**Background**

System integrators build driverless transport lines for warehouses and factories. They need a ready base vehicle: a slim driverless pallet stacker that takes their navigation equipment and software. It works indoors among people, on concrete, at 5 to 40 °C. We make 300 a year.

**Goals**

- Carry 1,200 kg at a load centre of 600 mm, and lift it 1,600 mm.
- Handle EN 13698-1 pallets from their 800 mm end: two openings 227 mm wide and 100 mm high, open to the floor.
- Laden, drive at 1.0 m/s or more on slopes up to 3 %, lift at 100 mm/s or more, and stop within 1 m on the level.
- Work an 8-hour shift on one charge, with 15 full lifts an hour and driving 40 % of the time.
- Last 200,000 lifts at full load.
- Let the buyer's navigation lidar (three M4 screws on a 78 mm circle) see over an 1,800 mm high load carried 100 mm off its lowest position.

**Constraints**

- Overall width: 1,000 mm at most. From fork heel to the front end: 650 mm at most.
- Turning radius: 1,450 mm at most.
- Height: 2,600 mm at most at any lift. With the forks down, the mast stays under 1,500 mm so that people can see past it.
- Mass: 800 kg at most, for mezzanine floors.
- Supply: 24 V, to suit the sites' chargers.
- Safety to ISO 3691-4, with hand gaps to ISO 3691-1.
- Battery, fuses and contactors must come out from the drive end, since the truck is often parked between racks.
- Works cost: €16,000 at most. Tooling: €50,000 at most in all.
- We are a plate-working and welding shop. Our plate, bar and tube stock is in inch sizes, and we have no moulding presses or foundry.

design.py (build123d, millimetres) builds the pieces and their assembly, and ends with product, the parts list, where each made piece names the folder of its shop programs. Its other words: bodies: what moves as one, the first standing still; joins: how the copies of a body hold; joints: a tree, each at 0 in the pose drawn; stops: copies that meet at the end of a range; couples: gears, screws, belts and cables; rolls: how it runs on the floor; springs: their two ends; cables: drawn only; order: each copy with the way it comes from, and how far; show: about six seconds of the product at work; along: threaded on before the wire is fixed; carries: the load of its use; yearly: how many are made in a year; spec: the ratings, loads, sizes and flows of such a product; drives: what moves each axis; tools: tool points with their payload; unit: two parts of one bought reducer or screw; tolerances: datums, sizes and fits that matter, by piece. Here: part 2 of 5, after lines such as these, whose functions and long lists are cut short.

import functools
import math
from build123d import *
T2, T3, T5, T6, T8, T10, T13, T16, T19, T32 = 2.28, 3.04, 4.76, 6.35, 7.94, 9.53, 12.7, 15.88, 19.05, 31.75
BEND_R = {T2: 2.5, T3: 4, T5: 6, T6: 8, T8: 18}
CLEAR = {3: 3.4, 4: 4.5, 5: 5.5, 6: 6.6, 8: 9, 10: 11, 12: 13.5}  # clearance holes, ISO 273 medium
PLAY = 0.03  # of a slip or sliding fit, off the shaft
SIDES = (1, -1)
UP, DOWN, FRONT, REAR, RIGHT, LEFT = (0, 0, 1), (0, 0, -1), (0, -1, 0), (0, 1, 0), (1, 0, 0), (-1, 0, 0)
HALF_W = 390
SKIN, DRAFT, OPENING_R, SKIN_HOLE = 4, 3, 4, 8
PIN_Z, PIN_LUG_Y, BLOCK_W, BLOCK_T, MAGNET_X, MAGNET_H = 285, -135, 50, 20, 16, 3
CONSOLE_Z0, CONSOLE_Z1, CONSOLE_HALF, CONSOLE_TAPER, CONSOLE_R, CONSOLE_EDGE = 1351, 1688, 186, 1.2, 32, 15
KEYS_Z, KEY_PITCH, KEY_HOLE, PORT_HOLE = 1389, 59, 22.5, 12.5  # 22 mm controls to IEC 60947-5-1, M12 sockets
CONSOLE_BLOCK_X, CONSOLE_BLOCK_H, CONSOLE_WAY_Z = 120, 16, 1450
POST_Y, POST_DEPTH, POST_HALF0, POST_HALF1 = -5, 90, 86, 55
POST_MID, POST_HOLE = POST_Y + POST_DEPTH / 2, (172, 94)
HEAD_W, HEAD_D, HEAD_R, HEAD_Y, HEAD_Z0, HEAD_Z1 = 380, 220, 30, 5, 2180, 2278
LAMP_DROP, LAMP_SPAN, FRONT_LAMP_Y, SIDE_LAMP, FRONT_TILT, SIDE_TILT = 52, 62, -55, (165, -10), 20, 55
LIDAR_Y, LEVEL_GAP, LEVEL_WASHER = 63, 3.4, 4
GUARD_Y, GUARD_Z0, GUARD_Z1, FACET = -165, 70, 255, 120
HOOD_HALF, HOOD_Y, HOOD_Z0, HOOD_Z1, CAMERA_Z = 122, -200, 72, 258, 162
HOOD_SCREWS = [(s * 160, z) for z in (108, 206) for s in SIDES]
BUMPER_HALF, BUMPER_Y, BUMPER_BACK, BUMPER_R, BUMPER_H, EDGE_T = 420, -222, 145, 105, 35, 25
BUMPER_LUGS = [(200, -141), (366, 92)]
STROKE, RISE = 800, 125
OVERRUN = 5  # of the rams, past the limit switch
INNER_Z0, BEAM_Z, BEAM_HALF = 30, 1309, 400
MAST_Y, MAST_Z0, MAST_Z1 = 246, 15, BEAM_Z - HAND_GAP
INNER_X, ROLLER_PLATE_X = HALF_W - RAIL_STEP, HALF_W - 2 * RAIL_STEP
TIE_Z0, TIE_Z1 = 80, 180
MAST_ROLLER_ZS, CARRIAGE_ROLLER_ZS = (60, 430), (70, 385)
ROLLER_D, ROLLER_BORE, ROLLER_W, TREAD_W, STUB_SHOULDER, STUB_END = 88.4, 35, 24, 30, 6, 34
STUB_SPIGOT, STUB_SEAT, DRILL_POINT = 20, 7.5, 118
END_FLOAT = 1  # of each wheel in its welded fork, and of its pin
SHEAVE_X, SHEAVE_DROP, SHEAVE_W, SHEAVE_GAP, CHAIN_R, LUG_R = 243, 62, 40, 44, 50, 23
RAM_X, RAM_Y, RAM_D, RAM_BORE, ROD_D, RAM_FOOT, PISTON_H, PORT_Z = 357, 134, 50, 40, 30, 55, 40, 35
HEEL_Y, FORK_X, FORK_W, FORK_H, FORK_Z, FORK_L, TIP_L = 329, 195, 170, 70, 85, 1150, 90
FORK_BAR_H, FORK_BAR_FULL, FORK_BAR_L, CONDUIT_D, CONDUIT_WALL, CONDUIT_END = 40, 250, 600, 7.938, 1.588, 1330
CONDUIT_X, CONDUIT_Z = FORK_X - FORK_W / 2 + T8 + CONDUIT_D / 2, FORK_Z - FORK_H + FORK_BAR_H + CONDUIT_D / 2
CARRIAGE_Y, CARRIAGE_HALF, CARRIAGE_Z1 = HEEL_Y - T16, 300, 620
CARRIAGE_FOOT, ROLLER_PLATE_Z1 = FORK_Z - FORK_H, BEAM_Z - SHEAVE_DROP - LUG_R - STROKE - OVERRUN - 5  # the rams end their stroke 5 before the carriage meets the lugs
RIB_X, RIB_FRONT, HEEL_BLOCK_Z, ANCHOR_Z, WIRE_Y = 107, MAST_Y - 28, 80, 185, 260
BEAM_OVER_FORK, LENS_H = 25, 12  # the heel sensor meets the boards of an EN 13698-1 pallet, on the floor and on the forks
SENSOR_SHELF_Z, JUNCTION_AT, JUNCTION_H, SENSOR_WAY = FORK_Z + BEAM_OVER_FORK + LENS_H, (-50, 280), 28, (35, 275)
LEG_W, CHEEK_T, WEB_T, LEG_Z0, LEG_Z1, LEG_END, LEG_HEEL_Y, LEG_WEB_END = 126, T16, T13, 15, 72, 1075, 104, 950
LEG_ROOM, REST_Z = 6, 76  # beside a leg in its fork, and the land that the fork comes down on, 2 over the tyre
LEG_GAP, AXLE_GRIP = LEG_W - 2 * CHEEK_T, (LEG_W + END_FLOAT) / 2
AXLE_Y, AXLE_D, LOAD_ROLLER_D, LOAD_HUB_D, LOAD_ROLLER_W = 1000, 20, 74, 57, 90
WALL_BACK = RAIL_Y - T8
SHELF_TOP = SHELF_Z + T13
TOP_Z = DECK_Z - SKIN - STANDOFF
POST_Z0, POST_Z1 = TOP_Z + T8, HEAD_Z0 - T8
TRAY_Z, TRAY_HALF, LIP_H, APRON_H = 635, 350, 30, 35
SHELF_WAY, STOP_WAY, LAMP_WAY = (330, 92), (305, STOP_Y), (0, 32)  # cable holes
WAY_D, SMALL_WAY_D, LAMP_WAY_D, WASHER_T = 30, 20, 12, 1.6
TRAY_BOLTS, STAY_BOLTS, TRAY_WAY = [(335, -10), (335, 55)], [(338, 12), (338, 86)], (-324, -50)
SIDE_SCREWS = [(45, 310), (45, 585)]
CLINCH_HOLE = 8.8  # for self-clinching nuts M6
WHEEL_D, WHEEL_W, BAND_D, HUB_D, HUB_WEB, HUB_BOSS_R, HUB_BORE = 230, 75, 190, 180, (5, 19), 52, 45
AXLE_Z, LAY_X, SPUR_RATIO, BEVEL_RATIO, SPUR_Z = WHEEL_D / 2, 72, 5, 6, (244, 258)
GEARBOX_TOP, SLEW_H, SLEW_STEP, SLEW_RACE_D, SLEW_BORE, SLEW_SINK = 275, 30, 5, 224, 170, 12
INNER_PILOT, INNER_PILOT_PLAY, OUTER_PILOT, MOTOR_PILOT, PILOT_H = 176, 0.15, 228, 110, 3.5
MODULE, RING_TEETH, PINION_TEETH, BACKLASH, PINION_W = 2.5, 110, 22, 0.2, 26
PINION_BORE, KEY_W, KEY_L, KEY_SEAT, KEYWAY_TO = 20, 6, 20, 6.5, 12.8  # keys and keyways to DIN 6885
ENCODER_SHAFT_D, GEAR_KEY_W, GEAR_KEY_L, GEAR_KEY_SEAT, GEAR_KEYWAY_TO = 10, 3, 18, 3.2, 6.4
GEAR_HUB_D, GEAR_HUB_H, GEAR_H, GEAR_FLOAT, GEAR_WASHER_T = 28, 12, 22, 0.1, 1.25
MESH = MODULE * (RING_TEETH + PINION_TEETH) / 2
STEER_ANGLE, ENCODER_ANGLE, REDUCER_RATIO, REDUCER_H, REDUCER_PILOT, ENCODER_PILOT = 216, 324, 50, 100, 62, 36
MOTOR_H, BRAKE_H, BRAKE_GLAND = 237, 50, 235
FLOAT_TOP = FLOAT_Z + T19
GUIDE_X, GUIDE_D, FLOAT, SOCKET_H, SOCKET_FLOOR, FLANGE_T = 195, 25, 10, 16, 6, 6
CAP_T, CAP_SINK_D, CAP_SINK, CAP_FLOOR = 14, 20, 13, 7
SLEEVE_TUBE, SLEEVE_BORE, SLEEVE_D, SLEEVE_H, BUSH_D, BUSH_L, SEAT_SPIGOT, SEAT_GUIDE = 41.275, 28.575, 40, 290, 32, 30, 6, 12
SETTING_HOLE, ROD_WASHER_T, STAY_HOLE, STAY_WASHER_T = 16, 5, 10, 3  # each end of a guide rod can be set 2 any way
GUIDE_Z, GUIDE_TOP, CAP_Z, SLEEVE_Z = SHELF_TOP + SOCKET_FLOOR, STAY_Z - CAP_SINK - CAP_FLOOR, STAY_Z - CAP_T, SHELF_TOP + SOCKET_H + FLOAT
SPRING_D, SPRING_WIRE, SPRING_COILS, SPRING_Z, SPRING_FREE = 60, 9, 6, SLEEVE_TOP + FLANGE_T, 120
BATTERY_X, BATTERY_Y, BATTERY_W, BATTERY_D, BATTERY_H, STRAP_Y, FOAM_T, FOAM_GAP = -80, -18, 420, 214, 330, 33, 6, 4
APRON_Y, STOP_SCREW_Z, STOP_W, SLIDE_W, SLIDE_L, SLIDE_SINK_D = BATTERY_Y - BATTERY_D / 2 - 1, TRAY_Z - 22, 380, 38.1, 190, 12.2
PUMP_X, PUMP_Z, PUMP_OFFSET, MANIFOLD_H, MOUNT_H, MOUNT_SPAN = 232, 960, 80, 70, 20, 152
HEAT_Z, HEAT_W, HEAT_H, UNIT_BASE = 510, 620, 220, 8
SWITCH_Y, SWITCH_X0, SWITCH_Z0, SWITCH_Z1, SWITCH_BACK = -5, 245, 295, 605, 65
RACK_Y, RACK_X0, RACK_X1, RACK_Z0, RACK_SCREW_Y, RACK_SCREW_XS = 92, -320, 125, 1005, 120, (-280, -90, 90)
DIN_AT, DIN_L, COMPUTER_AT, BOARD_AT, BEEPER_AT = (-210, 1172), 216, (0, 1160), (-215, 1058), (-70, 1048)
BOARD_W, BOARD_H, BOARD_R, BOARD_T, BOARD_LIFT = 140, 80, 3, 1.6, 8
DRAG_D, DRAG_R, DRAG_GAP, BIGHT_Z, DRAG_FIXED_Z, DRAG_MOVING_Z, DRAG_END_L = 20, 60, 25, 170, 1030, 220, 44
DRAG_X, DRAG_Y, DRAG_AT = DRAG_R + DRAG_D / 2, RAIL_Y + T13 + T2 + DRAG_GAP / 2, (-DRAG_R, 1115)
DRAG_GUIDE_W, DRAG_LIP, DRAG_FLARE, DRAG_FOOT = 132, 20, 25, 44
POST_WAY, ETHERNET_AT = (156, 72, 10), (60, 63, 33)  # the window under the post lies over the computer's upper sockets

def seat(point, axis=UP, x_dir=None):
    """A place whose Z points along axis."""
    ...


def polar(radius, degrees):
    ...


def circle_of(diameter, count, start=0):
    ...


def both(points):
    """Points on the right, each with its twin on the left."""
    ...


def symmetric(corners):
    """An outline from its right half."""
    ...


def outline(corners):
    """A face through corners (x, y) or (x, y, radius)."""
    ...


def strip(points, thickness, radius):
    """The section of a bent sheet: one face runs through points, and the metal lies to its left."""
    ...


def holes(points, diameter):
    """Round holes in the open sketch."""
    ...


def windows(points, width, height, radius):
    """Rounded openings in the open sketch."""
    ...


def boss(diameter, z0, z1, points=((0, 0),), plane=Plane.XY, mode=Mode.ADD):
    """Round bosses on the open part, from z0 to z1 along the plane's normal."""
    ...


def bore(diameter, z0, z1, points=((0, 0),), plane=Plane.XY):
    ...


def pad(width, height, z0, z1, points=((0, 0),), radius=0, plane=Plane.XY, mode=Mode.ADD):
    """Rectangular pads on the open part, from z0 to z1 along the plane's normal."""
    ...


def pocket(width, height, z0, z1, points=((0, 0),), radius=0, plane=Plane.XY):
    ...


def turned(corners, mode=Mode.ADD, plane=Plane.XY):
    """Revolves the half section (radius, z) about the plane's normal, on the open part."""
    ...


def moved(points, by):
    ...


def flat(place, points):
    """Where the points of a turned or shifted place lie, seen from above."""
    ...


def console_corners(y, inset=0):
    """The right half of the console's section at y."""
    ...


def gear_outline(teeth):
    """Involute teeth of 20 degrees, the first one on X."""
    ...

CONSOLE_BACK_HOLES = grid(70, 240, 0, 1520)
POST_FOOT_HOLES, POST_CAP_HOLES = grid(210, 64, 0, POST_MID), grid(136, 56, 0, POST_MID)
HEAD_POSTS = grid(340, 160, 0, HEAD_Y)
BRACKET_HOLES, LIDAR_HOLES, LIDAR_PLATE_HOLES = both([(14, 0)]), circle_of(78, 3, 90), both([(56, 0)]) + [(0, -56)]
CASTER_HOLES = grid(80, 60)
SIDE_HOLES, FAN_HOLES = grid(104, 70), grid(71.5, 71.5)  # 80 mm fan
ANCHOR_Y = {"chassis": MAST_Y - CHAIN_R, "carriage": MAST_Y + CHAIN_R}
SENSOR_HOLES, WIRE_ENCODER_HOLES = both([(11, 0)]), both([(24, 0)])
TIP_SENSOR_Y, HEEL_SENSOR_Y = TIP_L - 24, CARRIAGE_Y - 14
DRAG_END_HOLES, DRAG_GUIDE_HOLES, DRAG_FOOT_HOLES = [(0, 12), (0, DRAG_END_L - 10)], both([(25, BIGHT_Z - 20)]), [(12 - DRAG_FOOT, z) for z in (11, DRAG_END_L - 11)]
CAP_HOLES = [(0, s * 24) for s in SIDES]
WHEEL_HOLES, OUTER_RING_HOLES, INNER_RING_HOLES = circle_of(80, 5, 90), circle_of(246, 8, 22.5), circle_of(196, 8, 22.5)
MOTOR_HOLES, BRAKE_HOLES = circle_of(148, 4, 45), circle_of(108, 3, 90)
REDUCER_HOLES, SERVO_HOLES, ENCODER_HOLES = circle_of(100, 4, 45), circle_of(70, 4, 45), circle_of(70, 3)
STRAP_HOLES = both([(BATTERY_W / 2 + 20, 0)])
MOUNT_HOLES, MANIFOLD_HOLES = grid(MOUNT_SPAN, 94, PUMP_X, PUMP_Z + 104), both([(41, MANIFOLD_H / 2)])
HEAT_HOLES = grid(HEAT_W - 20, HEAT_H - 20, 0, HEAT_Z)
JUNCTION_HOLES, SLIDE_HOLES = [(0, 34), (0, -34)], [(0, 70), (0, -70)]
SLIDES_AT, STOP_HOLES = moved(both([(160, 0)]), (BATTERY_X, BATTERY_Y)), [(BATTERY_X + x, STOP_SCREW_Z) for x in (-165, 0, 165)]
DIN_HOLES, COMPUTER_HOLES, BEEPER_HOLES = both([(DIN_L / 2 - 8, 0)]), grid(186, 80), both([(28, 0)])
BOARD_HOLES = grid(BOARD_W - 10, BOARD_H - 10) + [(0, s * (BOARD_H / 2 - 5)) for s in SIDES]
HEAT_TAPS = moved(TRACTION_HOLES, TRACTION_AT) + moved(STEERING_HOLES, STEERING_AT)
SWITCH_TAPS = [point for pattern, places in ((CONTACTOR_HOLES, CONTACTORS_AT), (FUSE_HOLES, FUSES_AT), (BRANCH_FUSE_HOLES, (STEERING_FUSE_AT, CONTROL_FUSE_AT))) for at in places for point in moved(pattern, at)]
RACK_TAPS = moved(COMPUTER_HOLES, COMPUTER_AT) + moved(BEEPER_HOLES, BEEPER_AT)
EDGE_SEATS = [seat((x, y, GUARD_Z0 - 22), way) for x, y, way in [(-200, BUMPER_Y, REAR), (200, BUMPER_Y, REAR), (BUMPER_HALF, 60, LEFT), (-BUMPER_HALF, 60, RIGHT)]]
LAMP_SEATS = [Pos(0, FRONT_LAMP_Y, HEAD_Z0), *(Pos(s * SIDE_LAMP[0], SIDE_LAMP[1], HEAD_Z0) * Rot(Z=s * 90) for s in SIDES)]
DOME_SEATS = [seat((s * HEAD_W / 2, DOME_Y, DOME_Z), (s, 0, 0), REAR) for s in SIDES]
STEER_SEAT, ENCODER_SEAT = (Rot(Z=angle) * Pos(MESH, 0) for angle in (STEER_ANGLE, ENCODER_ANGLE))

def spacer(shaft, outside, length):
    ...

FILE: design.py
def make_drag_guide():
    """The drag chain's bight rises with the mast tie, and runs between two of these on it; the lip leads the links in."""
    knee, (rise, reach) = TIE_Z1 + 6, polar(DRAG_LIP, DRAG_FLARE)
    with BuildPart() as guide:
        with BuildSketch(Plane.YZ):
            add(strip([(reach, knee + rise), (0, knee), (0, BIGHT_Z - DRAG_R - DRAG_D)], T2, BEND_R[T2]))
        extrude(amount=DRAG_GUIDE_W / 2, both=True)
        bore(CLEAR[6], -T2, 0, DRAG_GUIDE_HOLES, Plane.XZ)
    return guide.part


# ---------------------------------------------------------------- carriage
def make_carriage_plate():
    """Its notches rest on the legs when the forks are down."""
    with BuildPart() as plate:
        with BuildSketch():
            add(outline(symmetric([(CARRIAGE_HALF, CARRIAGE_FOOT, 8), (CARRIAGE_HALF, CARRIAGE_Z1, 30)])))
            windows(both([(FORK_X, CARRIAGE_FOOT)]), LEG_W + 2 * LEG_ROOM, 2 * (LEG_Z1 - CARRIAGE_FOOT), 2)
            windows(both([(CONDUIT_X + 5, CONDUIT_Z)]), CONDUIT_D + 11, CONDUIT_D + 1, 3)
            windows([(0, 330)], 130, 200, 25)
            windows([(x, 530) for x in (-190, 0, 190)], 150, 110, 25)
            holes([(0, FORK_Z + BEAM_OVER_FORK)], 18)
        extrude(amount=T16)
    return plate.part


def make_roller_plate():
    """Its foot backs the fork's outer flange, as the rib does the inner one."""
    with BuildPart() as plate:
        with BuildSketch():
            add(outline([(RIB_FRONT, CARRIAGE_ROLLER_ZS[0] - 35, 15), (CARRIAGE_Y - 45, CARRIAGE_FOOT, 10), (CARRIAGE_Y, CARRIAGE_FOOT), (CARRIAGE_Y, ROLLER_PLATE_Z1), (RIB_FRONT, ROLLER_PLATE_Z1, 10)]))
            holes([(MAST_Y, z) for z in CARRIAGE_ROLLER_ZS], STUB_SPIGOT)
        extrude(amount=T16)
    return plate.part


def make_carriage_rib():
    """In line with the fork's inner flange and bar; the tip sensor's lead comes through its notch."""
    with BuildPart() as rib:
        with BuildSketch():
            add(outline([(CARRIAGE_Y - 45, CARRIAGE_FOOT, 10), (CARRIAGE_Y, CARRIAGE_FOOT), (CARRIAGE_Y, ROLLER_PLATE_Z1 + 45), (CARRIAGE_Y - 25, ROLLER_PLATE_Z1 + 45, 10),
                         (RIB_FRONT, ANCHOR_Z + 50, 30), (RIB_FRONT, HEEL_BLOCK_Z - 20, 15)]))
            windows([(CARRIAGE_Y, CONDUIT_Z)], 70, 14, 6)
        extrude(amount=T19)
    return rib.part


def make_heel_block():
    """Backs the whole width of a fork's top, and takes its pull out to rib and roller plate. It has 8 fillets above and below; the lower one lies in line with the fork's top."""
    x0, x1 = RIB_X + T19, ROLLER_PLATE_X - T16
    with BuildPart() as block:
        with BuildSketch():
            add(outline([(x0, RIB_FRONT + 6), (x1, RIB_FRONT + 6), (x1, CARRIAGE_Y), (x0, CARRIAGE_Y)]))
        extrude(amount=T32)
    return block.part


def make_anchor_beam():
    x0, x1 = RIB_X + T19, ROLLER_PLATE_X - T16
    with BuildPart() as beam:
        with BuildSketch():
            add(outline([(x0, MAST_Y + 10), (x1, MAST_Y + 10), (x1, CARRIAGE_Y), (x0, CARRIAGE_Y)]))
            holes([(SHEAVE_X, ANCHOR_Y["carriage"])], CLEAR[12])
        extrude(amount=T19)
    return beam.part


def make_sensor_shelf():
    """Ties the ribs; the heel sensor and the eye of the draw wire hang under it, and the junction box stands on it."""
    with BuildPart() as shelf:
        with BuildSketch():
            add(outline(symmetric([(RIB_X, WIRE_Y - 12), (RIB_X, CARRIAGE_Y)])))
            holes([(0, WIRE_Y)], 5)
            holes(moved(SENSOR_HOLES, (0, HEEL_SENSOR_Y)) + flat(Pos(*JUNCTION_AT) * Rot(Z=-90), JUNCTION_HOLES), 4)
            holes([SENSOR_WAY], SMALL_WAY_D)
        extrude(amount=T13)
    return shelf.part


def make_drag_arm():
    """Reaches over the guide, and holds the drag chain's moving end."""
    tip = DRAG_Y - DRAG_D / 2
    with BuildPart() as arm:
        with BuildSketch():
            add(outline([(tip, 0, 4), (CARRIAGE_Y, 0), (CARRIAGE_Y, DRAG_END_L), (tip, DRAG_END_L, 4)]))
            holes(moved(DRAG_END_HOLES, (DRAG_Y, 0)), 4)
        extrude(amount=T6)
    return arm.part


def make_fork():
    """A channel that covers a leg, with a window over the load roller; its origin lies on top, at the heel."""
    length, half = FORK_L - TIP_L, FORK_W / 2
    with BuildPart() as fork:
        with BuildSketch(Plane.XZ):
            add(strip([(half, -FORK_H), (half, 0), (-half, 0), (-half, -FORK_H)], T8, BEND_R[T8]))
        extrude(amount=-length)
        with BuildSketch(Plane.YZ):
            add(outline([(length - 220, -FORK_H), (length, -FORK_H), (length, 15 - FORK_H)]))
        extrude(amount=half, both=True, mode=Mode.SUBTRACT)
        pocket(LEG_GAP, 60, -T8, 0, [(0, AXLE_Y - HEEL_Y)], 10)
    return fork.part


def make_fork_bar():
    """Doubles the edge of a fork's flange from the heel on, and runs out where the moment has fallen."""
    with BuildPart() as bar:
        with BuildSketch():
            add(outline([(0, 0), (FORK_BAR_L, 0), (FORK_BAR_L, 8, 3), (FORK_BAR_FULL, FORK_BAR_H, 100), (0, FORK_BAR_H)]))
        extrude(amount=T8)
    return bar.part


def make_fork_conduit():
    """Takes the tip sensor's lead along the fork's inner flange, beside the leg and its roller."""
    with BuildPart() as conduit:
        boss(CONDUIT_D, 0, CONDUIT_END - CARRIAGE_Y)
        bore(CONDUIT_D - 2 * CONDUIT_WALL, 0, CONDUIT_END - CARRIAGE_Y)
    return conduit.part


def make_fork_tip():
    with BuildPart() as tip:
        with BuildSketch():
            add(outline(symmetric([(FORK_W / 2 - 2, 0), (45, TIP_L, 12)])))
            holes(moved(SENSOR_HOLES, (0, TIP_SENSOR_Y)), 4)
        extrude(amount=T8)
    return tip.part


def make_fork_nose():
    """Welded under the tip, with a window for the sensor."""
    right, high = [(FORK_W / 2 - 7, 6), (43, TIP_L - 2)], 32
    with BuildPart() as nose:
        with BuildSketch():
            add(strip(symmetric(right), T5, BEND_R[T5]))
        extrude(amount=-high)
        bore(14, -TIP_L, 10 - TIP_L, [(0, -13)], Plane.XZ)
    return nose.part


# ---------------------------------------------------------------- wheels, steering and float
def make_load_hub():
    """Seats for two 6204 bearings."""
    half, rim, seat_r = LOAD_ROLLER_W / 2, LOAD_HUB_D / 2, 23.49
    with BuildPart() as hub:
        turned([(z_r, s * z) for s in SIDES for z_r, z in [(20, half - 14), (seat_r, half - 14), (seat_r, half - 0.5), (seat_r + 0.5, half), (rim, half)][::s]])
    return hub.part


def make_load_tyre():
    inner, outer, half = LOAD_HUB_D / 2, LOAD_ROLLER_D / 2, LOAD_ROLLER_W / 2
    with BuildPart() as tread:
        turned([(inner, -half), (outer, -half, 3), (outer, half, 3), (inner, half)])
    return tread.part


def make_load_axle():
    end, shank = AXLE_GRIP + 4, (AXLE_D - PLAY) / 2
    with BuildPart() as axle:
        turned([(0, -end), (shank - 0.5, -end), (shank, 0.5 - end), (shank, end - 0.5), (shank - 0.5, end), (0, end)])
        clip_groove(AXLE_D, AXLE_GRIP)
        clip_groove(AXLE_D, -AXLE_GRIP, -1)
    return axle.part


def make_axle_spacer():
    return spacer(AXLE_D, 26, (LEG_GAP - LOAD_ROLLER_W - END_FLOAT) / 2)


def make_caster_shim():
    with BuildPart() as shim:
        with BuildSketch():
            RectangleRounded(105, 85, 8)
            holes(CASTER_HOLES, CLEAR[10])
        extrude(amount=T3)
    return shim.part


def hub_section(stock=0):
    """Half the drive hub's section. The dish stays as cast; stock lies on the faces that are turned, and fills the bore."""
    half, rim, (web0, web1), centre = WHEEL_W / 2, HUB_D / 2, HUB_WEB, 0 if stock else HUB_BORE / 2
    crown, foot = HUB_BOSS_R - 2 * stock, HUB_BOSS_R + 3
    lower = [(centre, web0 - stock), (crown, web0 - stock), (foot, web0 + 1.5, 6), (rim - 15, web0 + 1.5, 5), (rim - 10, -half)]
    upper = [(rim - 10, half), (rim - 13, web1 - 1.5, 5), (foot, web1 - 1.5, 6), (crown, web1 + stock), (centre, web1 + stock)]
    if not stock:
        return [*lower, (rim, -half), (rim, half), *upper]
    return [*lower, (rim - 9.7, -half - stock), (rim + stock, -half - stock), (rim + stock + 1, (web0 + web1) / 2), (rim + stock, half + stock), (rim - 9.7, half + stock), *upper]


def make_drive_hub():
    with BuildPart() as hub:
        turned(hub_section())
        bore(CLEAR[10], *HUB_WEB, WHEEL_HOLES)
    return hub.part


def make_tyre_band():
    """The steel band of the press-on tyre, 0.09 tight on the hub."""
    inner, outer, half = (HUB_D - 0.09) / 2, BAND_D / 2, WHEEL_W / 2
    with BuildPart() as band:
        turned([(inner, 1 - half), (inner + 1, -half), (outer, -half), (outer, half), (inner + 1, half), (inner, half - 1)])
    return band.part


def make_drive_tyre():
    inner, outer, half = BAND_D / 2, WHEEL_D / 2, WHEEL_W / 2
    with BuildPart() as tread:
        turned([(inner, -half), (outer, -half, 8), (outer, half, 8), (inner, half)])
    return tread.part


def make_float_plate():
    """Slides on the guide rods. The seats of slewing bearing, reducer and encoder are cut in one set-up, and fix the centres of both meshes."""
    steer, encoder = polar(MESH, STEER_ANGLE), polar(MESH, ENCODER_ANGLE)
    with BuildPart() as plate:
        with BuildSketch():
            add(outline([(GUIDE_X + 42, -38, 30), (GUIDE_X + 42, 32, 30), (70, 122, 100), (-70, 122, 100), (-GUIDE_X - 42, 32, 30), (-GUIDE_X - 42, -32, 30),
                         (steer[0] - 32, steer[1] - 64, 40), (-40, steer[1] - 64, 60), (20, -146, 60), (encoder[0] + 34, -146, 40)]))
            holes([(0, 0)], INNER_PILOT)
            holes(INNER_RING_HOLES, CLEAR[8])
            holes(both([(GUIDE_X, 0)]), SLEEVE_D)
            holes([steer], REDUCER_PILOT)
            holes(flat(STEER_SEAT, REDUCER_HOLES), 6)
            holes([encoder], ENCODER_PILOT)
            holes(flat(ENCODER_SEAT, ENCODER_HOLES), 4)
        extrude(amount=T19)
    return plate.part


def make_rod_socket():
    """A wide foot for a guide rod, which its bolt clamps where the sleeve wants it; the sleeve meets it at the float's lowest."""
    inner, hole = GUIDE_D / 2, CLEAR[12] / 2
    with BuildPart() as socket:
        turned([(hole, 0), (21.5, 0), (21.5, SOCKET_H - 1), (20.5, SOCKET_H), (inner + 0.5, SOCKET_H), (inner, SOCKET_H - 0.5), (inner, SOCKET_FLOOR), (hole, SOCKET_FLOOR)])
    return socket.part


def make_guide_sleeve():
    """Welded through the float plate, on its shoulder. A bush at each end takes the tyre's moment on a long base."""
    inner, bush, spigot, outer = SLEEVE_BORE / 2, BUSH_D / 2, SLEEVE_D / 2 - 0.05, SLEEVE_TUBE / 2
    shoulder, upper = FLOAT_TOP - SLEEVE_Z, SLEEVE_H - SEAT_SPIGOT - BUSH_L
    with BuildPart() as sleeve:
        turned([(bush + 0.5, 0), (spigot - 0.5, 0), (spigot, 0.5), (spigot, shoulder), (outer, shoulder), (outer, SLEEVE_H), (bush + 0.5, SLEEVE_H), (bush, SLEEVE_H - 0.5),
                (bush, upper), (inner, upper), (inner, BUSH_L), (bush, BUSH_L), (bush, 0.5)])
    return sleeve.part


def make_spring_seat():
    """Pressed into the sleeve's top; the spring stands on its flange."""
    inner, tight, top = GUIDE_D / 2 + 0.5, BUSH_D / 2 + 0.015, FLANGE_T + SEAT_GUIDE
    with BuildPart() as ring:
        turned([(inner, 0.5 - SEAT_SPIGOT), (tight - 0.5, 0.5 - SEAT_SPIGOT), (tight, 1 - SEAT_SPIGOT), (tight, 0), (31, 0), (31, FLANGE_T), (19, FLANGE_T), (19, top - 1), (18, top), (inner, top)])
    return ring.part


def make_guide_stay():
    """Bolted under a ledge, it holds the cap of a guide rod."""
    (x, front), (_, rear) = STAY_BOLTS
    with BuildPart() as stay:
        with BuildSketch():
            add(outline([(GUIDE_X - 20, -40, 15), (x + 14, -24, 12), (x + 14, rear + 14, 12), (x - 25, rear + 14, 12), (GUIDE_X - 20, 34, 15)]))
            holes(moved(CAP_HOLES, (GUIDE_X, 0)), STAY_HOLE)
            holes(STAY_BOLTS, CLEAR[8])
        extrude(amount=T6)
    return stay.part


def make_float_spring():
    return spacer(SPRING_D - 2 * SPRING_WIRE - 0.5, SPRING_D, CAP_Z - SPRING_Z)


def make_spring_cap():
    """Its sunk bolt takes the rod's thread while the spring is still free, and draws it down; the stay then slides in over it. The skirt stops the float at its highest."""
    skirt, inner = CAP_Z - (SPRING_Z + SEAT_GUIDE + FLOAT), GUIDE_D / 2 + 0.25
    with BuildPart() as cap:
        turned([(inner, -skirt), (18, -skirt), (19, 1 - skirt), (19, 0), (31, 0), (31, CAP_T - 1), (30, CAP_T), (0, CAP_T), (0, GUIDE_TOP - CAP_Z), (inner, GUIDE_TOP - CAP_Z)])
        with Locations((0, 0, CAP_T)):
            CounterBoreHole(CLEAR[12] / 2, CAP_SINK_D / 2, CAP_SINK)
        bore(6, 0, CAP_T, CAP_HOLES)
    return cap.part


def make_steering_pinion():
    with BuildPart() as pinion:
        with BuildSketch():
            add(gear_outline(PINION_TEETH))
            holes([(0, 0)], PINION_BORE)
            Rectangle(KEYWAY_TO, KEY_W, align=(Align.MIN, Align.CENTER), mode=Mode.SUBTRACT)  # keyway to DIN 6885
        extrude(amount=PINION_W)
    return pinion.part


def make_encoder_gear():
    """A key turns it, and it lies captive between the shaft's shoulder and a washer that is clamped on the shaft's end."""
    with BuildPart() as gear:
        with BuildSketch(Plane.XY.offset(GEAR_HUB_H)):
            add(gear_outline(PINION_TEETH))
        extrude(amount=GEAR_H - GEAR_HUB_H)
        boss(GEAR_HUB_D, 0, GEAR_HUB_H)
        bore(ENCODER_SHAFT_D, 0, GEAR_H)
        pocket(GEAR_KEYWAY_TO, GEAR_KEY_W, 0, GEAR_H, [(GEAR_KEYWAY_TO / 2, 0)])  # keyway to DIN 6885
    return gear.part


# ---------------------------------------------------------------- bumper and hood
def bumper_corners(out=0, back=BUMPER_BACK):
    half = BUMPER_HALF + out
    return [(-half, back), (-half, BUMPER_Y - out), (half, BUMPER_Y - out), (half, back)]


def make_bumper_plate():
    """Open in the middle for the casters and the drive wheel."""
    inner = HALF_W - T6
    opening = [(135, GUARD_Y + T6), (170, -122, 10), (285, -124, 10), (inner, -45, 10), (inner, 50, 10), (inner - 38, 76, 10), (inner - 38, 112, 5), (inner - 14, 120, 5), (inner - 14, BUMPER_BACK, 5)]
    with BuildPart() as plate:
        with BuildSketch():
            add(outline(symmetric([*opening, (BUMPER_HALF, BUMPER_BACK), (BUMPER_HALF, BUMPER_Y, BUMPER_R)])))
            holes(both(BUMPER_LUGS), CLEAR[8])
        extrude(amount=T5)
    return plate.part


def make_bumper_rail():
    with BuildPart() as band:
        with BuildSketch(Plane.XY.offset(GUARD_Z0)):
            add(strip(bumper_corners(T3), T3, BUMPER_R))
        extrude(amount=-BUMPER_H)
        for place in EDGE_SEATS:
            bore(CLEAR[5], -T3, 0, plane=Plane(place))
    return band.part


def make_camera_hood():
    """The centre plate: a hat section with a folded roof and a slot for the camera."""
    right, knee = [(HOOD_HALF, HOOD_Y), (HOOD_HALF, GUARD_Y - T2), (HOOD_SCREWS[0][0] + 15, GUARD_Y - T2)], HOOD_Z1 - BEND_R[T2] - T2
    with BuildPart() as hood:
        with BuildSketch(Plane.XY.offset(HOOD_Z0)):
            add(strip([*((-x, y) for x, y in right[::-1]), *right], T2, BEND_R[T2]))
        extrude(amount=knee - 2 - HOOD_Z0)
        with BuildSketch(Plane.YZ):
            add(strip([(GUARD_Y - 1, HOOD_Z1), (HOOD_Y, HOOD_Z1), (HOOD_Y, knee - 10)], T2, BEND_R[T2]))
        extrude(amount=HOOD_HALF - 7, both=True)
        pocket(216, 26, 0, -HOOD_Y, [(0, CAMERA_Z)], 10, Plane.XZ)
        bore(CLEAR[6], 0, -HOOD_Y, HOOD_SCREWS, Plane.XZ)
    return hood.part


def make_pendant_holder():
    right = [(SIDE_HOLES[0][0] + 9, T2), (35, T2), (35, 36)]
    with BuildPart() as holder:
        with BuildSketch(Plane.XZ):
            add(strip(symmetric(right), T2, BEND_R[T2]))
        extrude(amount=50, both=True)
        bore(CLEAR[4], 0, T2, SIDE_HOLES)
    return holder.part


# ---------------------------------------------------------------- post and head
def post_outline(inset=0, past=0):
    """The post from the front."""
    taper = (POST_HALF0 - POST_HALF1) / (POST_Z1 - POST_Z0)
    return outline(symmetric([(POST_HALF0 - inset + past * taper, POST_Z0 - past), (POST_HALF1 - inset - past * taper, POST_Z1 + past)]))


def make_post():
    """A tapering channel, open to the rear."""

    def wedge(inset):
        with BuildPart() as solid:
            extrude(Plane.XZ.offset(-POST_Y - inset) * post_outline(inset, 5 + inset), amount=POST_DEPTH - T3, dir=REAR)
            fillet([e for e in solid.faces().sort_by(Axis.Y)[0].edges() if e.length > 500], BEND_R[T3] + T3 - inset)
        return solid.part

    with BuildPart() as post:
        add(wedge(0))
        add(wedge(T3), mode=Mode.SUBTRACT)
        pad(HEAD_W, HEAD_W, POST_Z0, POST_Z1, mode=Mode.INTERSECT)
        bore(CLINCH_HOLE, -T3, 0, CONSOLE_BACK_HOLES, Plane.XZ.offset(-POST_Y))
        pocket(90, 44, -T3, 0, [(0, CONSOLE_WAY_Z)], 15, Plane.XZ.offset(-POST_Y))
    return post.part


def make_post_back():
    with BuildPart() as back:
        with BuildSketch():
            add(post_outline())
        extrude(amount=T3)
    return back.part


def make_post_foot():
    with BuildPart() as foot:
        with BuildSketch():
            with Locations((0, POST_MID)):
                RectangleRounded(240, POST_DEPTH + 20, 10)
            windows([(0, POST_MID)], *POST_WAY)
            holes(POST_FOOT_HOLES, CLEAR[8])
        extrude(amount=T8)
    return foot.part


def make_post_cap():
    with BuildPart() as cap:
        with BuildSketch():
            with Locations((0, POST_MID)):
                RectangleRounded(160, POST_DEPTH, 8)
            windows([(0, POST_MID)], 80, 56, 15)
            holes(POST_CAP_HOLES, 6)
        extrude(amount=T8)
    return cap.part


def console_block_seats():
    """Where the glued blocks lie on the console's floor and roof: X runs to the front, Y away from the wall."""
    (_, z0), (_, z1) = console_corners(POST_Y - T3, SKIN)
    return [seat((x + s * BLOCK_T / 2, POST_Y - T3, z), (-s, 0, 0), FRONT) for s, z in ((1, z0), (-1, z1)) for x, _ in both([(CONSOLE_BLOCK_X, 0)])]


def make_console_back():
    with BuildPart() as back:
        with BuildSketch():
            add(outline(symmetric([(*corner, CONSOLE_R - SKIN - 1) for corner in console_corners(POST_Y - T3, SKIN + 1)])))
            windows([(0, CONSOLE_WAY_Z)], 90, 44, 15)
            holes(CONSOLE_BACK_HOLES, CLEAR[6])
            holes([(p.X, p.Z) for p in ((at * Pos(0, CONSOLE_BLOCK_H / 2, BLOCK_T / 2)).position for at in console_block_seats())], CLEAR[4])
        extrude(amount=T3)
    return back.part


def make_head_band():
    """One strip, rolled at four corners, with its seam at the rear."""
    x, y = HEAD_W / 2, HEAD_D / 2
    with BuildPart() as band:
        with BuildSketch(Plane.XY.offset(HEAD_Z0)):
            add(strip([(-0.25, HEAD_Y + y), (-x, HEAD_Y + y), (-x, HEAD_Y - y), (x, HEAD_Y - y), (x, HEAD_Y + y), (0.25, HEAD_Y + y)], T2, HEAD_R - T2))
        extrude(amount=HEAD_Z1 - HEAD_Z0)
        for place in DOME_SEATS:
            bore(KEY_HOLE, -T2, 0, plane=Plane(place))
    return band.part


def head_outline(gap):
    inset = T2 + gap
    return outline(symmetric([(HEAD_W / 2 - inset, HEAD_Y + s * (HEAD_D / 2 - inset), HEAD_R - inset) for s in (-1, 1)]))


def make_head_floor():
    with BuildPart() as floor:
        with BuildSketch():
            add(head_outline(0.1))
            windows([(0, POST_MID)], 80, 56, 15)
            holes(POST_CAP_HOLES, CLEAR[6])
            holes(HEAD_POSTS, 6)
            for place in LAMP_SEATS:
                holes(flat(place, BRACKET_HOLES), 5)
                holes(flat(place, [LAMP_WAY]), LAMP_WAY_D)
        extrude(amount=T6)
    return floor.part


def make_head_lid():
    with BuildPart() as lid:
        with BuildSketch():
            add(head_outline(0.5))
            holes(HEAD_POSTS, CLEAR[6])
            holes(moved(LIDAR_PLATE_HOLES, (0, LIDAR_Y)), 4)
            holes([(0, LIDAR_Y)], 20)
        extrude(amount=T5)
    return lid.part


def make_lidar_plate():
    """The lidar's levelling plate: three screws tilt it on their rubber washers."""
    with BuildPart() as plate:
        with BuildSketch():
            add(outline(symmetric([(30, -68, 10), (68, -12, 10), (68, 14, 10), (40, 48, 10)])))
            holes(LIDAR_PLATE_HOLES, CLEAR[4])
            holes(LIDAR_HOLES, 4)
            holes([(0, 0)], 20)
        extrude(amount=T6)
    return plate.part

def make_lamp_bracket():
    """A lamp tilts between its legs."""
    half, width = LAMP_SPAN / 2 + T2, 30
    with BuildPart() as bracket:
        with BuildSketch(Plane.XZ):
            add(strip(symmetric([(half, -LAMP_DROP), (half, 0)]), T2, BEND_R[T2]))
        extrude(amount=width / 2, both=True)
        for x in (-half, half - T2):
            boss(width, x, x + T2, [(0, -LAMP_DROP)], Plane.YZ)
        bore(CLEAR[5], -half, half, [(0, -LAMP_DROP)], Plane.YZ)
        bore(CLEAR[5], -T2, 0, BRACKET_HOLES)
    return bracket.part


# ---------------------------------------------------------------- what carries the electrics
def make_battery_tray():
    """A lip stands behind the battery; the front edge is folded down, so that the battery slides out level."""
    back = BATTERY_Y + BATTERY_D / 2 + 1 + T5
    with BuildPart() as tray:
        with BuildSketch(Plane.YZ):
            add(strip([(APRON_Y + T5, -APRON_H), (APRON_Y + T5, 0), (back, 0), (back, LIP_H)], T5, BEND_R[T5]))
        extrude(amount=TRAY_HALF, both=True)
        bore(CLEAR[8], 0, T5, both(TRAY_BOLTS))
        bore(CLINCH_HOLE, 0, T5, moved(STRAP_HOLES, (BATTERY_X, STRAP_Y)))
        bore(5, 0, T5, [point for at in SLIDES_AT for point in moved(SLIDE_HOLES, at)])
        bore(CLINCH_HOLE, -T5, 0, moved(STOP_HOLES, (0, -TRAY_Z)), Plane.XZ.offset(-APRON_Y))
        pocket(30, 150, 0, T5, [(x, BATTERY_Y) for x in (-GUIDE_X, -130, -65, 0, GUIDE_X, 260)], 14)
        pocket(30, 44, 0, T5, [TRAY_WAY], 14)
    return tray.part


def make_slide_strip():
    with BuildPart() as slide:
        pad(SLIDE_W, SLIDE_L, 0, T5)
        with Locations(*((*point, T5) for point in SLIDE_HOLES)):
            CounterSinkHole(CLEAR[5] / 2, SLIDE_SINK_D / 2, counter_sink_angle=90)
    return slide.part


def make_battery_stop():
    """Screwed on the tray's front edge, once the battery is in."""
    with BuildPart() as stop:
        with BuildSketch():
            with Locations((BATTERY_X, TRAY_Z - APRON_H)):
                RectangleRounded(STOP_W, APRON_H + 2 * T5 + LIP_H, 8, align=(Align.CENTER, Align.MIN))
            holes(STOP_HOLES, CLEAR[6])
        extrude(amount=T5)
    return stop.part


def make_battery_strap():
    half = BATTERY_W / 2 + T3 + 2
    with BuildPart() as strap:
        with BuildSketch(Plane.XZ):
            add(strip(symmetric([(STRAP_HOLES[0][0] + 13, T3), (half, T3), (half, T5 + BATTERY_H + FOAM_GAP + T3)]), T3, BEND_R[T3]))
        extrude(amount=22, both=True)
        bore(CLEAR[6], 0, T3, STRAP_HOLES)
    return strap.part


def make_pump_plate():
    with BuildPart() as plate:
        with BuildSketch():
            with Locations((PUMP_X, PUMP_Z + 15)):
                RectangleRounded(MOUNT_SPAN + 32, 152, 12, align=(Align.CENTER, Align.MIN))
            holes(MOUNT_HOLES, CLEAR[8])
            holes(moved(MANIFOLD_HOLES, (PUMP_X, PUMP_Z)), CLEAR[10])
        extrude(amount=T8)
    return plate.part


def make_heat_plate():
    """Spreads the controllers' heat into the bulkhead."""
    with BuildPart() as plate:
        with BuildSketch():
            with Locations((0, HEAT_Z)):
                RectangleRounded(HEAT_W, HEAT_H, 6)
            holes(HEAT_HOLES, CLEAR[6])
            holes(HEAT_TAPS, 5)
        extrude(amount=T10)
    return plate.part


def make_switch_panel():
    """Holds contactors and fuses right behind the cover, beside the drive; two screws hold its flange to the side panel."""
    side = HALF_W - T5
    with BuildPart() as panel:
        with BuildSketch(Plane.XY.offset(SWITCH_Z0)):
            add(strip([(SWITCH_X0, SWITCH_Y), (side, SWITCH_Y), (side, SWITCH_BACK)], T5, BEND_R[T5]))
        extrude(amount=SWITCH_Z1 - SWITCH_Z0)
        bore(5, -T5, 0, SWITCH_TAPS, Plane.XZ.offset(-SWITCH_Y))
        bore(6, side - T5, side, SIDE_SCREWS, Plane.YZ)
    return panel.part


def make_control_rack():
    """Hangs under the top plate."""
    top, face = TOP_Z - T13, Plane.XZ.offset(-RACK_Y)
    with BuildPart() as rack:
        with BuildSketch(Plane.YZ.offset(RACK_X0)):
            add(strip([(RACK_SCREW_Y + 15, top), (RACK_Y, top), (RACK_Y, RACK_Z0)], T5, BEND_R[T5]))
        extrude(amount=RACK_X1 - RACK_X0)
        bore(4, top - T5, top, [(x, RACK_SCREW_Y) for x in RACK_SCREW_XS])
        bore(4, -T5, 0, RACK_TAPS + moved(DIN_HOLES, DIN_AT), face)
        bore(3, -T5, 0, moved(BOARD_HOLES, BOARD_AT), face)
        pocket(110, 44, -T5, 0, [(40, 1048)], 15, face)
    return rack.part


def make_output_board():
    """Takes commands over CAN, and switches lamps, fan and beeper; the pump contactor and the lowering valves each pass a contact of their own in the safety controller."""
    with BuildPart() as board:
        with BuildSketch():
            RectangleRounded(BOARD_W, BOARD_H, BOARD_R)
            holes(BOARD_HOLES, 3.2)
        extrude(amount=BOARD_T)
    return board.part


# ---------------------------------------------------------------- standard parts
CAP_HEADS = {3: (5.5, 2.5), 4: (7, 3), 5: (8.5, 4), 6: (10, 5), 8: (13, 6), 10: (16, 8), 12: (18, 10)}  # ISO 4762: head, key
BUTTON_HEADS = {4: (7.6, 2.2, 2.5), 5: (9.5, 2.75, 3), 6: (10.5, 3.3, 4), 8: (14, 4.4, 5)}  # ISO 7380: head, height, key
CIRCLIPS = {20: (19, 1.2, 1.3), 25: (23.9, 1.2, 1.3), 35: (33, 1.5, 1.6)}  # DIN 471: groove, thickness, groove width
BEARINGS = {6204: (20, 47, 14), 6205: (25, 52, 15)}


def hexagon(across_flats, z0, z1, mode=Mode.ADD, plane=Plane.XY):
    with BuildSketch(plane.offset(z0)) as sketch:
        RegularPolygon(across_flats / 2, 6, major_radius=False)
    extrude(sketch.sketch, amount=z1 - z0, mode=mode)


def clip_groove(shaft, z, way=1):
    """Cuts a DIN 471 groove in the open shaft, from z on."""
    root, _, width = CIRCLIPS[shaft]
    turned([(root / 2, z), (shaft, z), (shaft, z + way * width), (root / 2, z + way * width)], Mode.SUBTRACT)


@functools.cache
def make_screw(standard, d, length):
    lead = min(0.12 * d, 0.6)
    shank = [(0, -length), (d / 2 - lead, -length), (d / 2, lead - length)]
    with BuildPart() as screw:
        if standard == "ISO4762":
            head, key = CAP_HEADS[d]
            turned([*shank, (d / 2, 0), (head / 2, 0), (head / 2, 0.9 * d), (head / 2 - 0.1 * d, d), (0, d)])
            hexagon(key, 0.45 * d, d, Mode.SUBTRACT)
        elif standard == "ISO7380":
            head, high, key = BUTTON_HEADS[d]
            turned([*shank, (d / 2, 0), (head / 2, 0), (head / 2, 0.15 * high), (0.44 * head, 0.5 * high, 0.8 * high), (0.24 * head, high), (0, high)])
            hexagon(key, 0.4 * high, high, Mode.SUBTRACT)
        elif standard == "ISO10642":
            turned([*shank, (d / 2, -0.62 * d), (1.12 * d, 0), (0, 0)])
            hexagon(0.6 * d, -2.2, 0, Mode.SUBTRACT)
        else:
            turned([(0, -length), (0.4, -length), (d / 2, 0.8 * d - length), (d / 2, 0), (4, 0), (4, 2), (2.6, 3.5), (0, 3.5)])
            for width, height in ((4, 1), (1, 4)):
                pocket(width, height, 1.6, 3.5)
    return screw.part


@functools.cache
def make_nut(d, across_flats, high):
    with BuildPart() as nut:
        hexagon(across_flats, 0, high)
        turned([(d / 2, 0), (across_flats / 2, 0), (0.58 * across_flats, 1.1), (0.58 * across_flats, high - 1.1), (across_flats / 2, high), (d / 2, high)], Mode.INTERSECT)
    return nut.part


def ring(inside, outside, high):
    with BuildPart() as part:
        boss(outside, 0, high)
        bore(inside, 0, high)
    return part.part


def make_bearing_inner(number):
    shaft, _, width = BEARINGS[number]
    return ring(shaft, shaft + 8.6, width)


def make_bearing_outer(number):
    shaft, outside, width = BEARINGS[number]
    with BuildPart() as outer:
        turned([(shaft / 2 + 4.35, 0.3), (outside / 2 - 4, 0.3), (outside / 2 - 4, 0), (outside / 2, 0), (outside / 2, width), (outside / 2 - 4, width),
                (outside / 2 - 4, width - 0.3), (shaft / 2 + 4.35, width - 0.3)])
    return outer.part


def circlip(inside, outside, thickness):
    with BuildPart() as clip:
        boss(outside, 0, thickness)
        bore(inside, 0, thickness)
        pocket(outside / 2, inside / 7, 0, thickness, [(outside / 2, 0)])
    return clip.part


def make_shaft_clip(shaft):
    root, thickness, _ = CIRCLIPS[shaft]
    return circlip(root, root + 2 * (0.1 * shaft), thickness)


def make_bore_clip():
    return circlip(46, 55, 2)


def make_cover_magnet():
    with BuildPart() as magnet:
        boss(10, 0, MAGNET_H)
        chamfer(magnet.edges().filter_by(GeomType.CIRCLE), 0.15)
    return magnet.part


def make_clinch_nut():
    with BuildPart() as nut:
        turned([(3, -0.9), (4.35, -0.9), (4.35, 0), (5.5, 0), (5.5, 4), (3, 4)])
    return nut.part


def make_strap_foam():
    """Drawn at its free thickness."""
    with BuildPart() as foam:
        pad(BATTERY_W - 40, 40, -FOAM_T, 0)
    return foam.part


def make_key(width, length):
    with BuildPart() as key:
        with BuildSketch(Plane.YZ):
            SlotOverall(length, width, rotation=90)
        extrude(amount=width)
    return key.part


def key_seat(width, length, floor, z):
    """Cuts a key's seat in the open shaft, about z."""
    with BuildSketch(Plane.YZ.offset(floor)) as slot:
        with Locations((0, z)):
            SlotOverall(length, width, rotation=90)
    extrude(slot.sketch, amount=width, mode=Mode.SUBTRACT)


def make_standoff(d, across_flats, length, stud):
    with BuildPart() as post:
        hexagon(across_flats, 0, length)
        boss(d, -stud, 0)
        bore(d, length - min(2.5 * d, length - 1), length)
    return post.part


def make_grommet(hole, plate):
    """It lies from z = 0 through the plate, with a lip on each side."""
    inner, lip = hole / 2 - 2, hole / 2 + 3
    with BuildPart() as grommet:
        turned([(inner, -2), (lip, -2), (lip, 0), (hole / 2, 0), (hole / 2, plate), (lip, plate), (lip, plate + 2), (inner, plate + 2)])
    return grommet.part


def make_lamp_gland():
    with BuildPart() as gland:
        turned([(3, -8), (6, -8), (6, 5.5), (8.4, 5.5), (8.4, 17, 3), (6, 22), (3, 22)])
        hexagon(15, 0, 3.5)
        bore(6, 0, 3.5)
    return gland.part


def make_rubber_mount():
    with BuildPart() as mount:
        turned([(0, -8), (4, -8), (4, 0), (15, 0), (15, 2), (13.5, MOUNT_H / 2), (15, MOUNT_H - 2), (15, MOUNT_H), (4, MOUNT_H), (4, MOUNT_H - 10), (0, MOUNT_H - 10)])
    return mount.part


def make_roller_inner():
    with BuildPart() as inner:
        turned([(ROLLER_BORE / 2, 0), (24, 0), (24, 7), (28, ROLLER_W / 2), (24, ROLLER_W - 7), (24, ROLLER_W), (ROLLER_BORE / 2, ROLLER_W)])
    return inner.part


def make_mast_roller():
    edge = ROLLER_D / 2
    with BuildPart() as roller:
        turned([(24.05, 0), (edge, 0, 2), (edge, TREAD_W, 2), (24.05, TREAD_W), (24.05, ROLLER_W - 7), (28.07, ROLLER_W / 2), (24.05, 7)])
    return roller.part


def make_cylinder_barrel():
    top, wall = RAM_FOOT + PISTON_H + STROKE + OVERRUN, RAM_D / 2
    with BuildPart() as barrel:
        turned([(0, 0), (wall - 1, 0), (wall, 1), (wall, top), (wall + 2, top + 2), (wall + 2, top + 44), (wall - 4, top + 50), (ROD_D / 2 + 0.05, top + 50),
                (ROD_D / 2 + 0.05, top), (RAM_BORE / 2, top), (RAM_BORE / 2, RAM_FOOT), (0, RAM_FOOT)])
        bore(10, 0, 22)
        bore(20, wall - 2.5, wall, [(0, PORT_Z)], Plane.YZ)
        bore(13.2, 8, wall, [(0, PORT_Z)], Plane.YZ)  # port G1/4
        bore(6, -4, 8, [(0, PORT_Z)], Plane.YZ)
        bore(4, PORT_Z, RAM_FOOT)
    return barrel.part


def make_piston_rod():
    top, head = BEAM_Z - SHELF_TOP - RAM_FOOT, RAM_BORE / 2 - 0.05
    with BuildPart() as rod:
        turned([(0, 0), (head, 0), (head, PISTON_H), (ROD_D / 2, PISTON_H), (ROD_D / 2, top - 1), (ROD_D / 2 - 1, top), (0, top)])
        bore(12, top - 30, top)
    return rod.part


def make_burst_valve():
    with BuildPart() as valve:
        boss(13.2, -11, 0)
        boss(18, 0, 4)
        hexagon(19, 4, 16)
        boss(15, 16, 34)
        bore(5, -11, 34)
    return valve.part


def make_chain_anchor():
    """Its head is slotted for the links of the leaf chain."""
    with BuildPart() as anchor:
        boss(12, -92, 0)
        pad(24, 14, 0, 30, radius=2)
        pocket(4.4, 14, 12, 30, both([(5.5, 0)]))
        boss(5, -13, 13, [(0, 23)], Plane.YZ)
    return anchor.part


def make_height_encoder():
    with BuildPart() as encoder:
        pad(70, 96, -28, 28, [(0, 48)], 5)
        boss(14, 28, 38, [(0, WIRE_Y - WALL_BACK)])
        boss(46, 35, 62, [(42, 0)], Plane.YZ)
        boss(12, 0, 16, plane=Plane.XZ)
        bore(5, -12, 0, WIRE_ENCODER_HOLES, Plane.XZ)
    return encoder.part


def make_drag_end():
    """The chain's last link snaps between its cheeks, and the lead is tied to its tongue."""
    with BuildPart() as end:
        pad(DRAG_D + 4, DRAG_END_L, 0, T3, [(0, DRAG_END_L / 2)])
        pad(2, DRAG_D, T3, DRAG_D, both([(DRAG_D / 2 + 1, DRAG_D / 2)]))
        pocket(3, 6, 0, T3, both([(8, DRAG_END_L - 3)]))
        bore(CLEAR[4], 0, T3, DRAG_END_HOLES)
    return end.part


def make_wire_eye():
    with BuildPart() as eye:
        boss(5, -10, 0)
        hexagon(9, 0, 5)
        boss(5, 5, 14)
    return eye.part


def make_limit_switch():
    with BuildPart() as switch:
        boss(12, 0, 45)
        boss(9, 45, 55)
    return switch.part


def make_photo_sensor():
    with BuildPart() as sensor:
        pad(32, 20, 0, 20, radius=2)
        boss(10, -12, -10, [(0, LENS_H)], Plane.XZ)
        bore(CLEAR[4], 0, 20, SENSOR_HOLES)
    return sensor.part


def make_junction_box():
    with BuildPart() as box:
        pad(30, 82, 0, UNIT_BASE, radius=5)
        pad(30, 58, UNIT_BASE, JUNCTION_H - 8, radius=3)
        boss(13, JUNCTION_H - 8, JUNCTION_H, [(0, 0)])
        boss(9, JUNCTION_H - 8, JUNCTION_H, [*both([(7, 20)]), (-7, -20)])
        bore(CLEAR[4], 0, UNIT_BASE, JUNCTION_HOLES)
    return box.part


# ---------------------------------------------------------------- bought units of the drive
WHEEL_PLANE = Plane.YZ.shift_origin((0, 0, AXLE_Z))
CROWN_R, OUTPUT_FACE = 66, HUB_WEB[1]


def keyed_bore(z0, z1):
    """For a 14 mm motor shaft with its 5 x 5 key, in the open part."""
    bore(14.02, z0, z1)
    pocket(9.3, 5.02, z0, z1, [(4.65, 0)])


def pilot_ring(seat_d, inside, z, way=1, play=PLAY):
    """A centring spigot with a lead-in, on the open part's face at z."""
    outer, high = (seat_d - play) / 2, PILOT_H - 0.5
    turned([(inside / 2, z), (outer, z), (outer, z + way * (high - 0.5)), (outer - 0.5, z + way * high), (inside / 2, z + way * high)])


def make_gearbox_case():
    """A spur stage under the flange, a bevel stage beside the wheel."""
    floor, deck = SPUR_Z[0] - 7, SPUR_Z[1] + 1
    with BuildPart() as case:
        turned([(0, 32), (55, 32), (55, 42), (76, 42, 4), (76, 96, 6), (60, 106), (0, 110)], plane=WHEEL_PLANE)
        boss(11, 94, 107, circle_of(134, 8, 22.5), WHEEL_PLANE)
        with BuildSketch(Plane.XY.offset(AXLE_Z + 40)):
            with Locations((LAY_X, 0)):
                RectangleRounded(52, 100, 14)
        with BuildSketch(Plane.XY.offset(floor)):
            with Locations((LAY_X + 6, 0)):
                RectangleRounded(68, 84, 20)
        loft()
        boss(136, floor, deck, [(LAY_X, 0)])
        boss(70, floor, deck)
        boss(266, deck, GEARBOX_TOP)
        turned([(0, 30), (22.55, 30), (22.55, 49), (CROWN_R + 3, 49), (CROWN_R + 3, 86), (0, 86)], Mode.SUBTRACT, WHEEL_PLANE)
        bore(20.1, AXLE_Z + 60, deck, [(LAY_X, 0)])
        bore(26, AXLE_Z + 60, AXLE_Z + CROWN_R + 4, [(LAY_X, 0)])
        bore(122, SPUR_Z[0] - 0.2, SPUR_Z[1] + 0.2, [(LAY_X, 0)])
        bore(24.1, SPUR_Z[0] - 0.2, GEARBOX_TOP)
        pilot_ring(OUTER_PILOT, OUTER_PILOT - 12, GEARBOX_TOP)
        bore(MOTOR_PILOT, GEARBOX_TOP - PILOT_H, GEARBOX_TOP)
        bore(8, GEARBOX_TOP - 15, GEARBOX_TOP, OUTER_RING_HOLES)
        bore(6, GEARBOX_TOP - 12, GEARBOX_TOP, MOTOR_HOLES)
    return case.part


def make_gearbox_input():  # the gearbox's wheels are drawn at their pitch
    with BuildPart() as pinion:
        boss(2 * LAY_X / (SPUR_RATIO + 1), SPUR_Z[0], GEARBOX_TOP - 1)
        keyed_bore(GEARBOX_TOP - 25, GEARBOX_TOP)
    return pinion.part


def make_gearbox_layshaft():
    wheel, z0, z1 = LAY_X * SPUR_RATIO / (SPUR_RATIO + 1) - 0.2, AXLE_Z + 45, AXLE_Z + CROWN_R
    with BuildPart() as shaft:
        turned([(0, z0), (45 / BEVEL_RATIO, z0), (CROWN_R / BEVEL_RATIO, z1), (10, z1), (10, SPUR_Z[0]), (wheel, SPUR_Z[0]), (wheel, SPUR_Z[1]), (0, SPUR_Z[1])])
    return shaft.part


def make_gearbox_output():
    face, pilot = lambda r: LAY_X - r / BEVEL_RATIO - 0.3, (HUB_BORE - PLAY) / 2
    with BuildPart() as output:
        turned([(0, 7), (pilot - 1, 7), (pilot, 8), (pilot, OUTPUT_FACE), (50, OUTPUT_FACE), (50, 31.8), (22.5, 31.8), (22.5, 49.2), (CROWN_R, 49.2),
                (CROWN_R, face(CROWN_R)), (45, face(45)), (42, 58), (0, 58)])
        bore(10, OUTPUT_FACE, 31.8, WHEEL_HOLES)
    return output.part


def make_slewing_outer():
    with BuildPart() as outer:
        with BuildSketch():
            add(gear_outline(RING_TEETH))
            holes([(0, 0)], SLEW_RACE_D + 0.1)
        extrude(amount=SLEW_H)
        bore(OUTER_PILOT, 0, PILOT_H)
        turned([(SLEW_RACE_D / 2 - 1, 7.9), (SLEW_RACE_D / 2 + 3.1, 12), (SLEW_RACE_D / 2 - 1, 16.1)], Mode.SUBTRACT)
        with Locations(*((x, y, SLEW_H) for x, y in OUTER_RING_HOLES)):
            CounterBoreHole(CLEAR[8] / 2, 7, SLEW_SINK)
    return outer.part


def make_slewing_inner():
    race, top = SLEW_RACE_D / 2, SLEW_H + SLEW_STEP
    with BuildPart() as inner:
        turned([(SLEW_BORE / 2, SLEW_STEP), (race, SLEW_STEP), (race, 9), (race + 3, 12), (race, 15), (race, top), (SLEW_BORE / 2, top)])
        pilot_ring(INNER_PILOT, SLEW_BORE, top, play=INNER_PILOT_PLAY)
        bore(8, top - 22, top, INNER_RING_HOLES)
    return inner.part


def make_traction_stator():
    with BuildPart() as motor:
        boss(164, 0, 12)
        pilot_ring(MOTOR_PILOT, 40, 0, -1)
        boss(130, 12, MOTOR_H - 17)
        with BuildSketch(Plane.XY.offset(12)):
            with PolarLocations(69, 4), PolarLocations(0, 1), GridLocations(0, 13, 1, 5):
                Rectangle(16, 4)
            Circle(75, mode=Mode.INTERSECT)
            with PolarLocations(62, 4):
                Rectangle(10, 56)
        extrude(amount=MOTOR_H - 29)
        boss(132, MOTOR_H - 17, MOTOR_H)
        pad(70, 40, 150, 205, [(0, -80)], 5)
        boss(14, 205, 213, [(x, -87) for x in (-22, 0, 22)])
        bore(74, 25, MOTOR_H - 25)
        bore(20.1, 0, MOTOR_H)
        bore(CLEAR[6], 0, 12, MOTOR_HOLES)
        bore(6, MOTOR_H - 14, MOTOR_H, BRAKE_HOLES)
    return motor.part


def make_traction_rotor():
    with BuildPart() as rotor:
        turned([(0, -25), (6.5, -25), (7, -24.5), (7, -1), (10, -1), (10, 25.2), (16, 25.2), (16, 40), (36.5, 40), (36.5, MOTOR_H - 45), (16, MOTOR_H - 45),
                (16, MOTOR_H - 25.2), (10, MOTOR_H - 25.2), (10, MOTOR_H + 2), (0, MOTOR_H + 2)])
        pad(14, 14, MOTOR_H + 2, MOTOR_H + 20, radius=1)
        pad(5, 5, -23, -3, [(6.5, 0)])
    return rotor.part


def make_brake_body():
    with BuildPart() as brake:
        turned([(12, 0), (63, 0), (63, 7), (61, 7), (61, 17), (63, 17), (63, BRAKE_H, 3), (12, BRAKE_H), (12, 16.2), (46, 16.2), (46, 7.8), (12, 7.8)])
        boss(10, 60, 68, [(0, 34)], Plane.XZ.rotated((0, 0, BRAKE_GLAND + 90)))
        bore(CLEAR[6], 0, BRAKE_H, BRAKE_HOLES)
    return brake.part


def make_brake_disc():
    with BuildPart() as disc:
        boss(90, 8, 16)
        pocket(14.04, 14.04, 8, 16)
    return disc.part
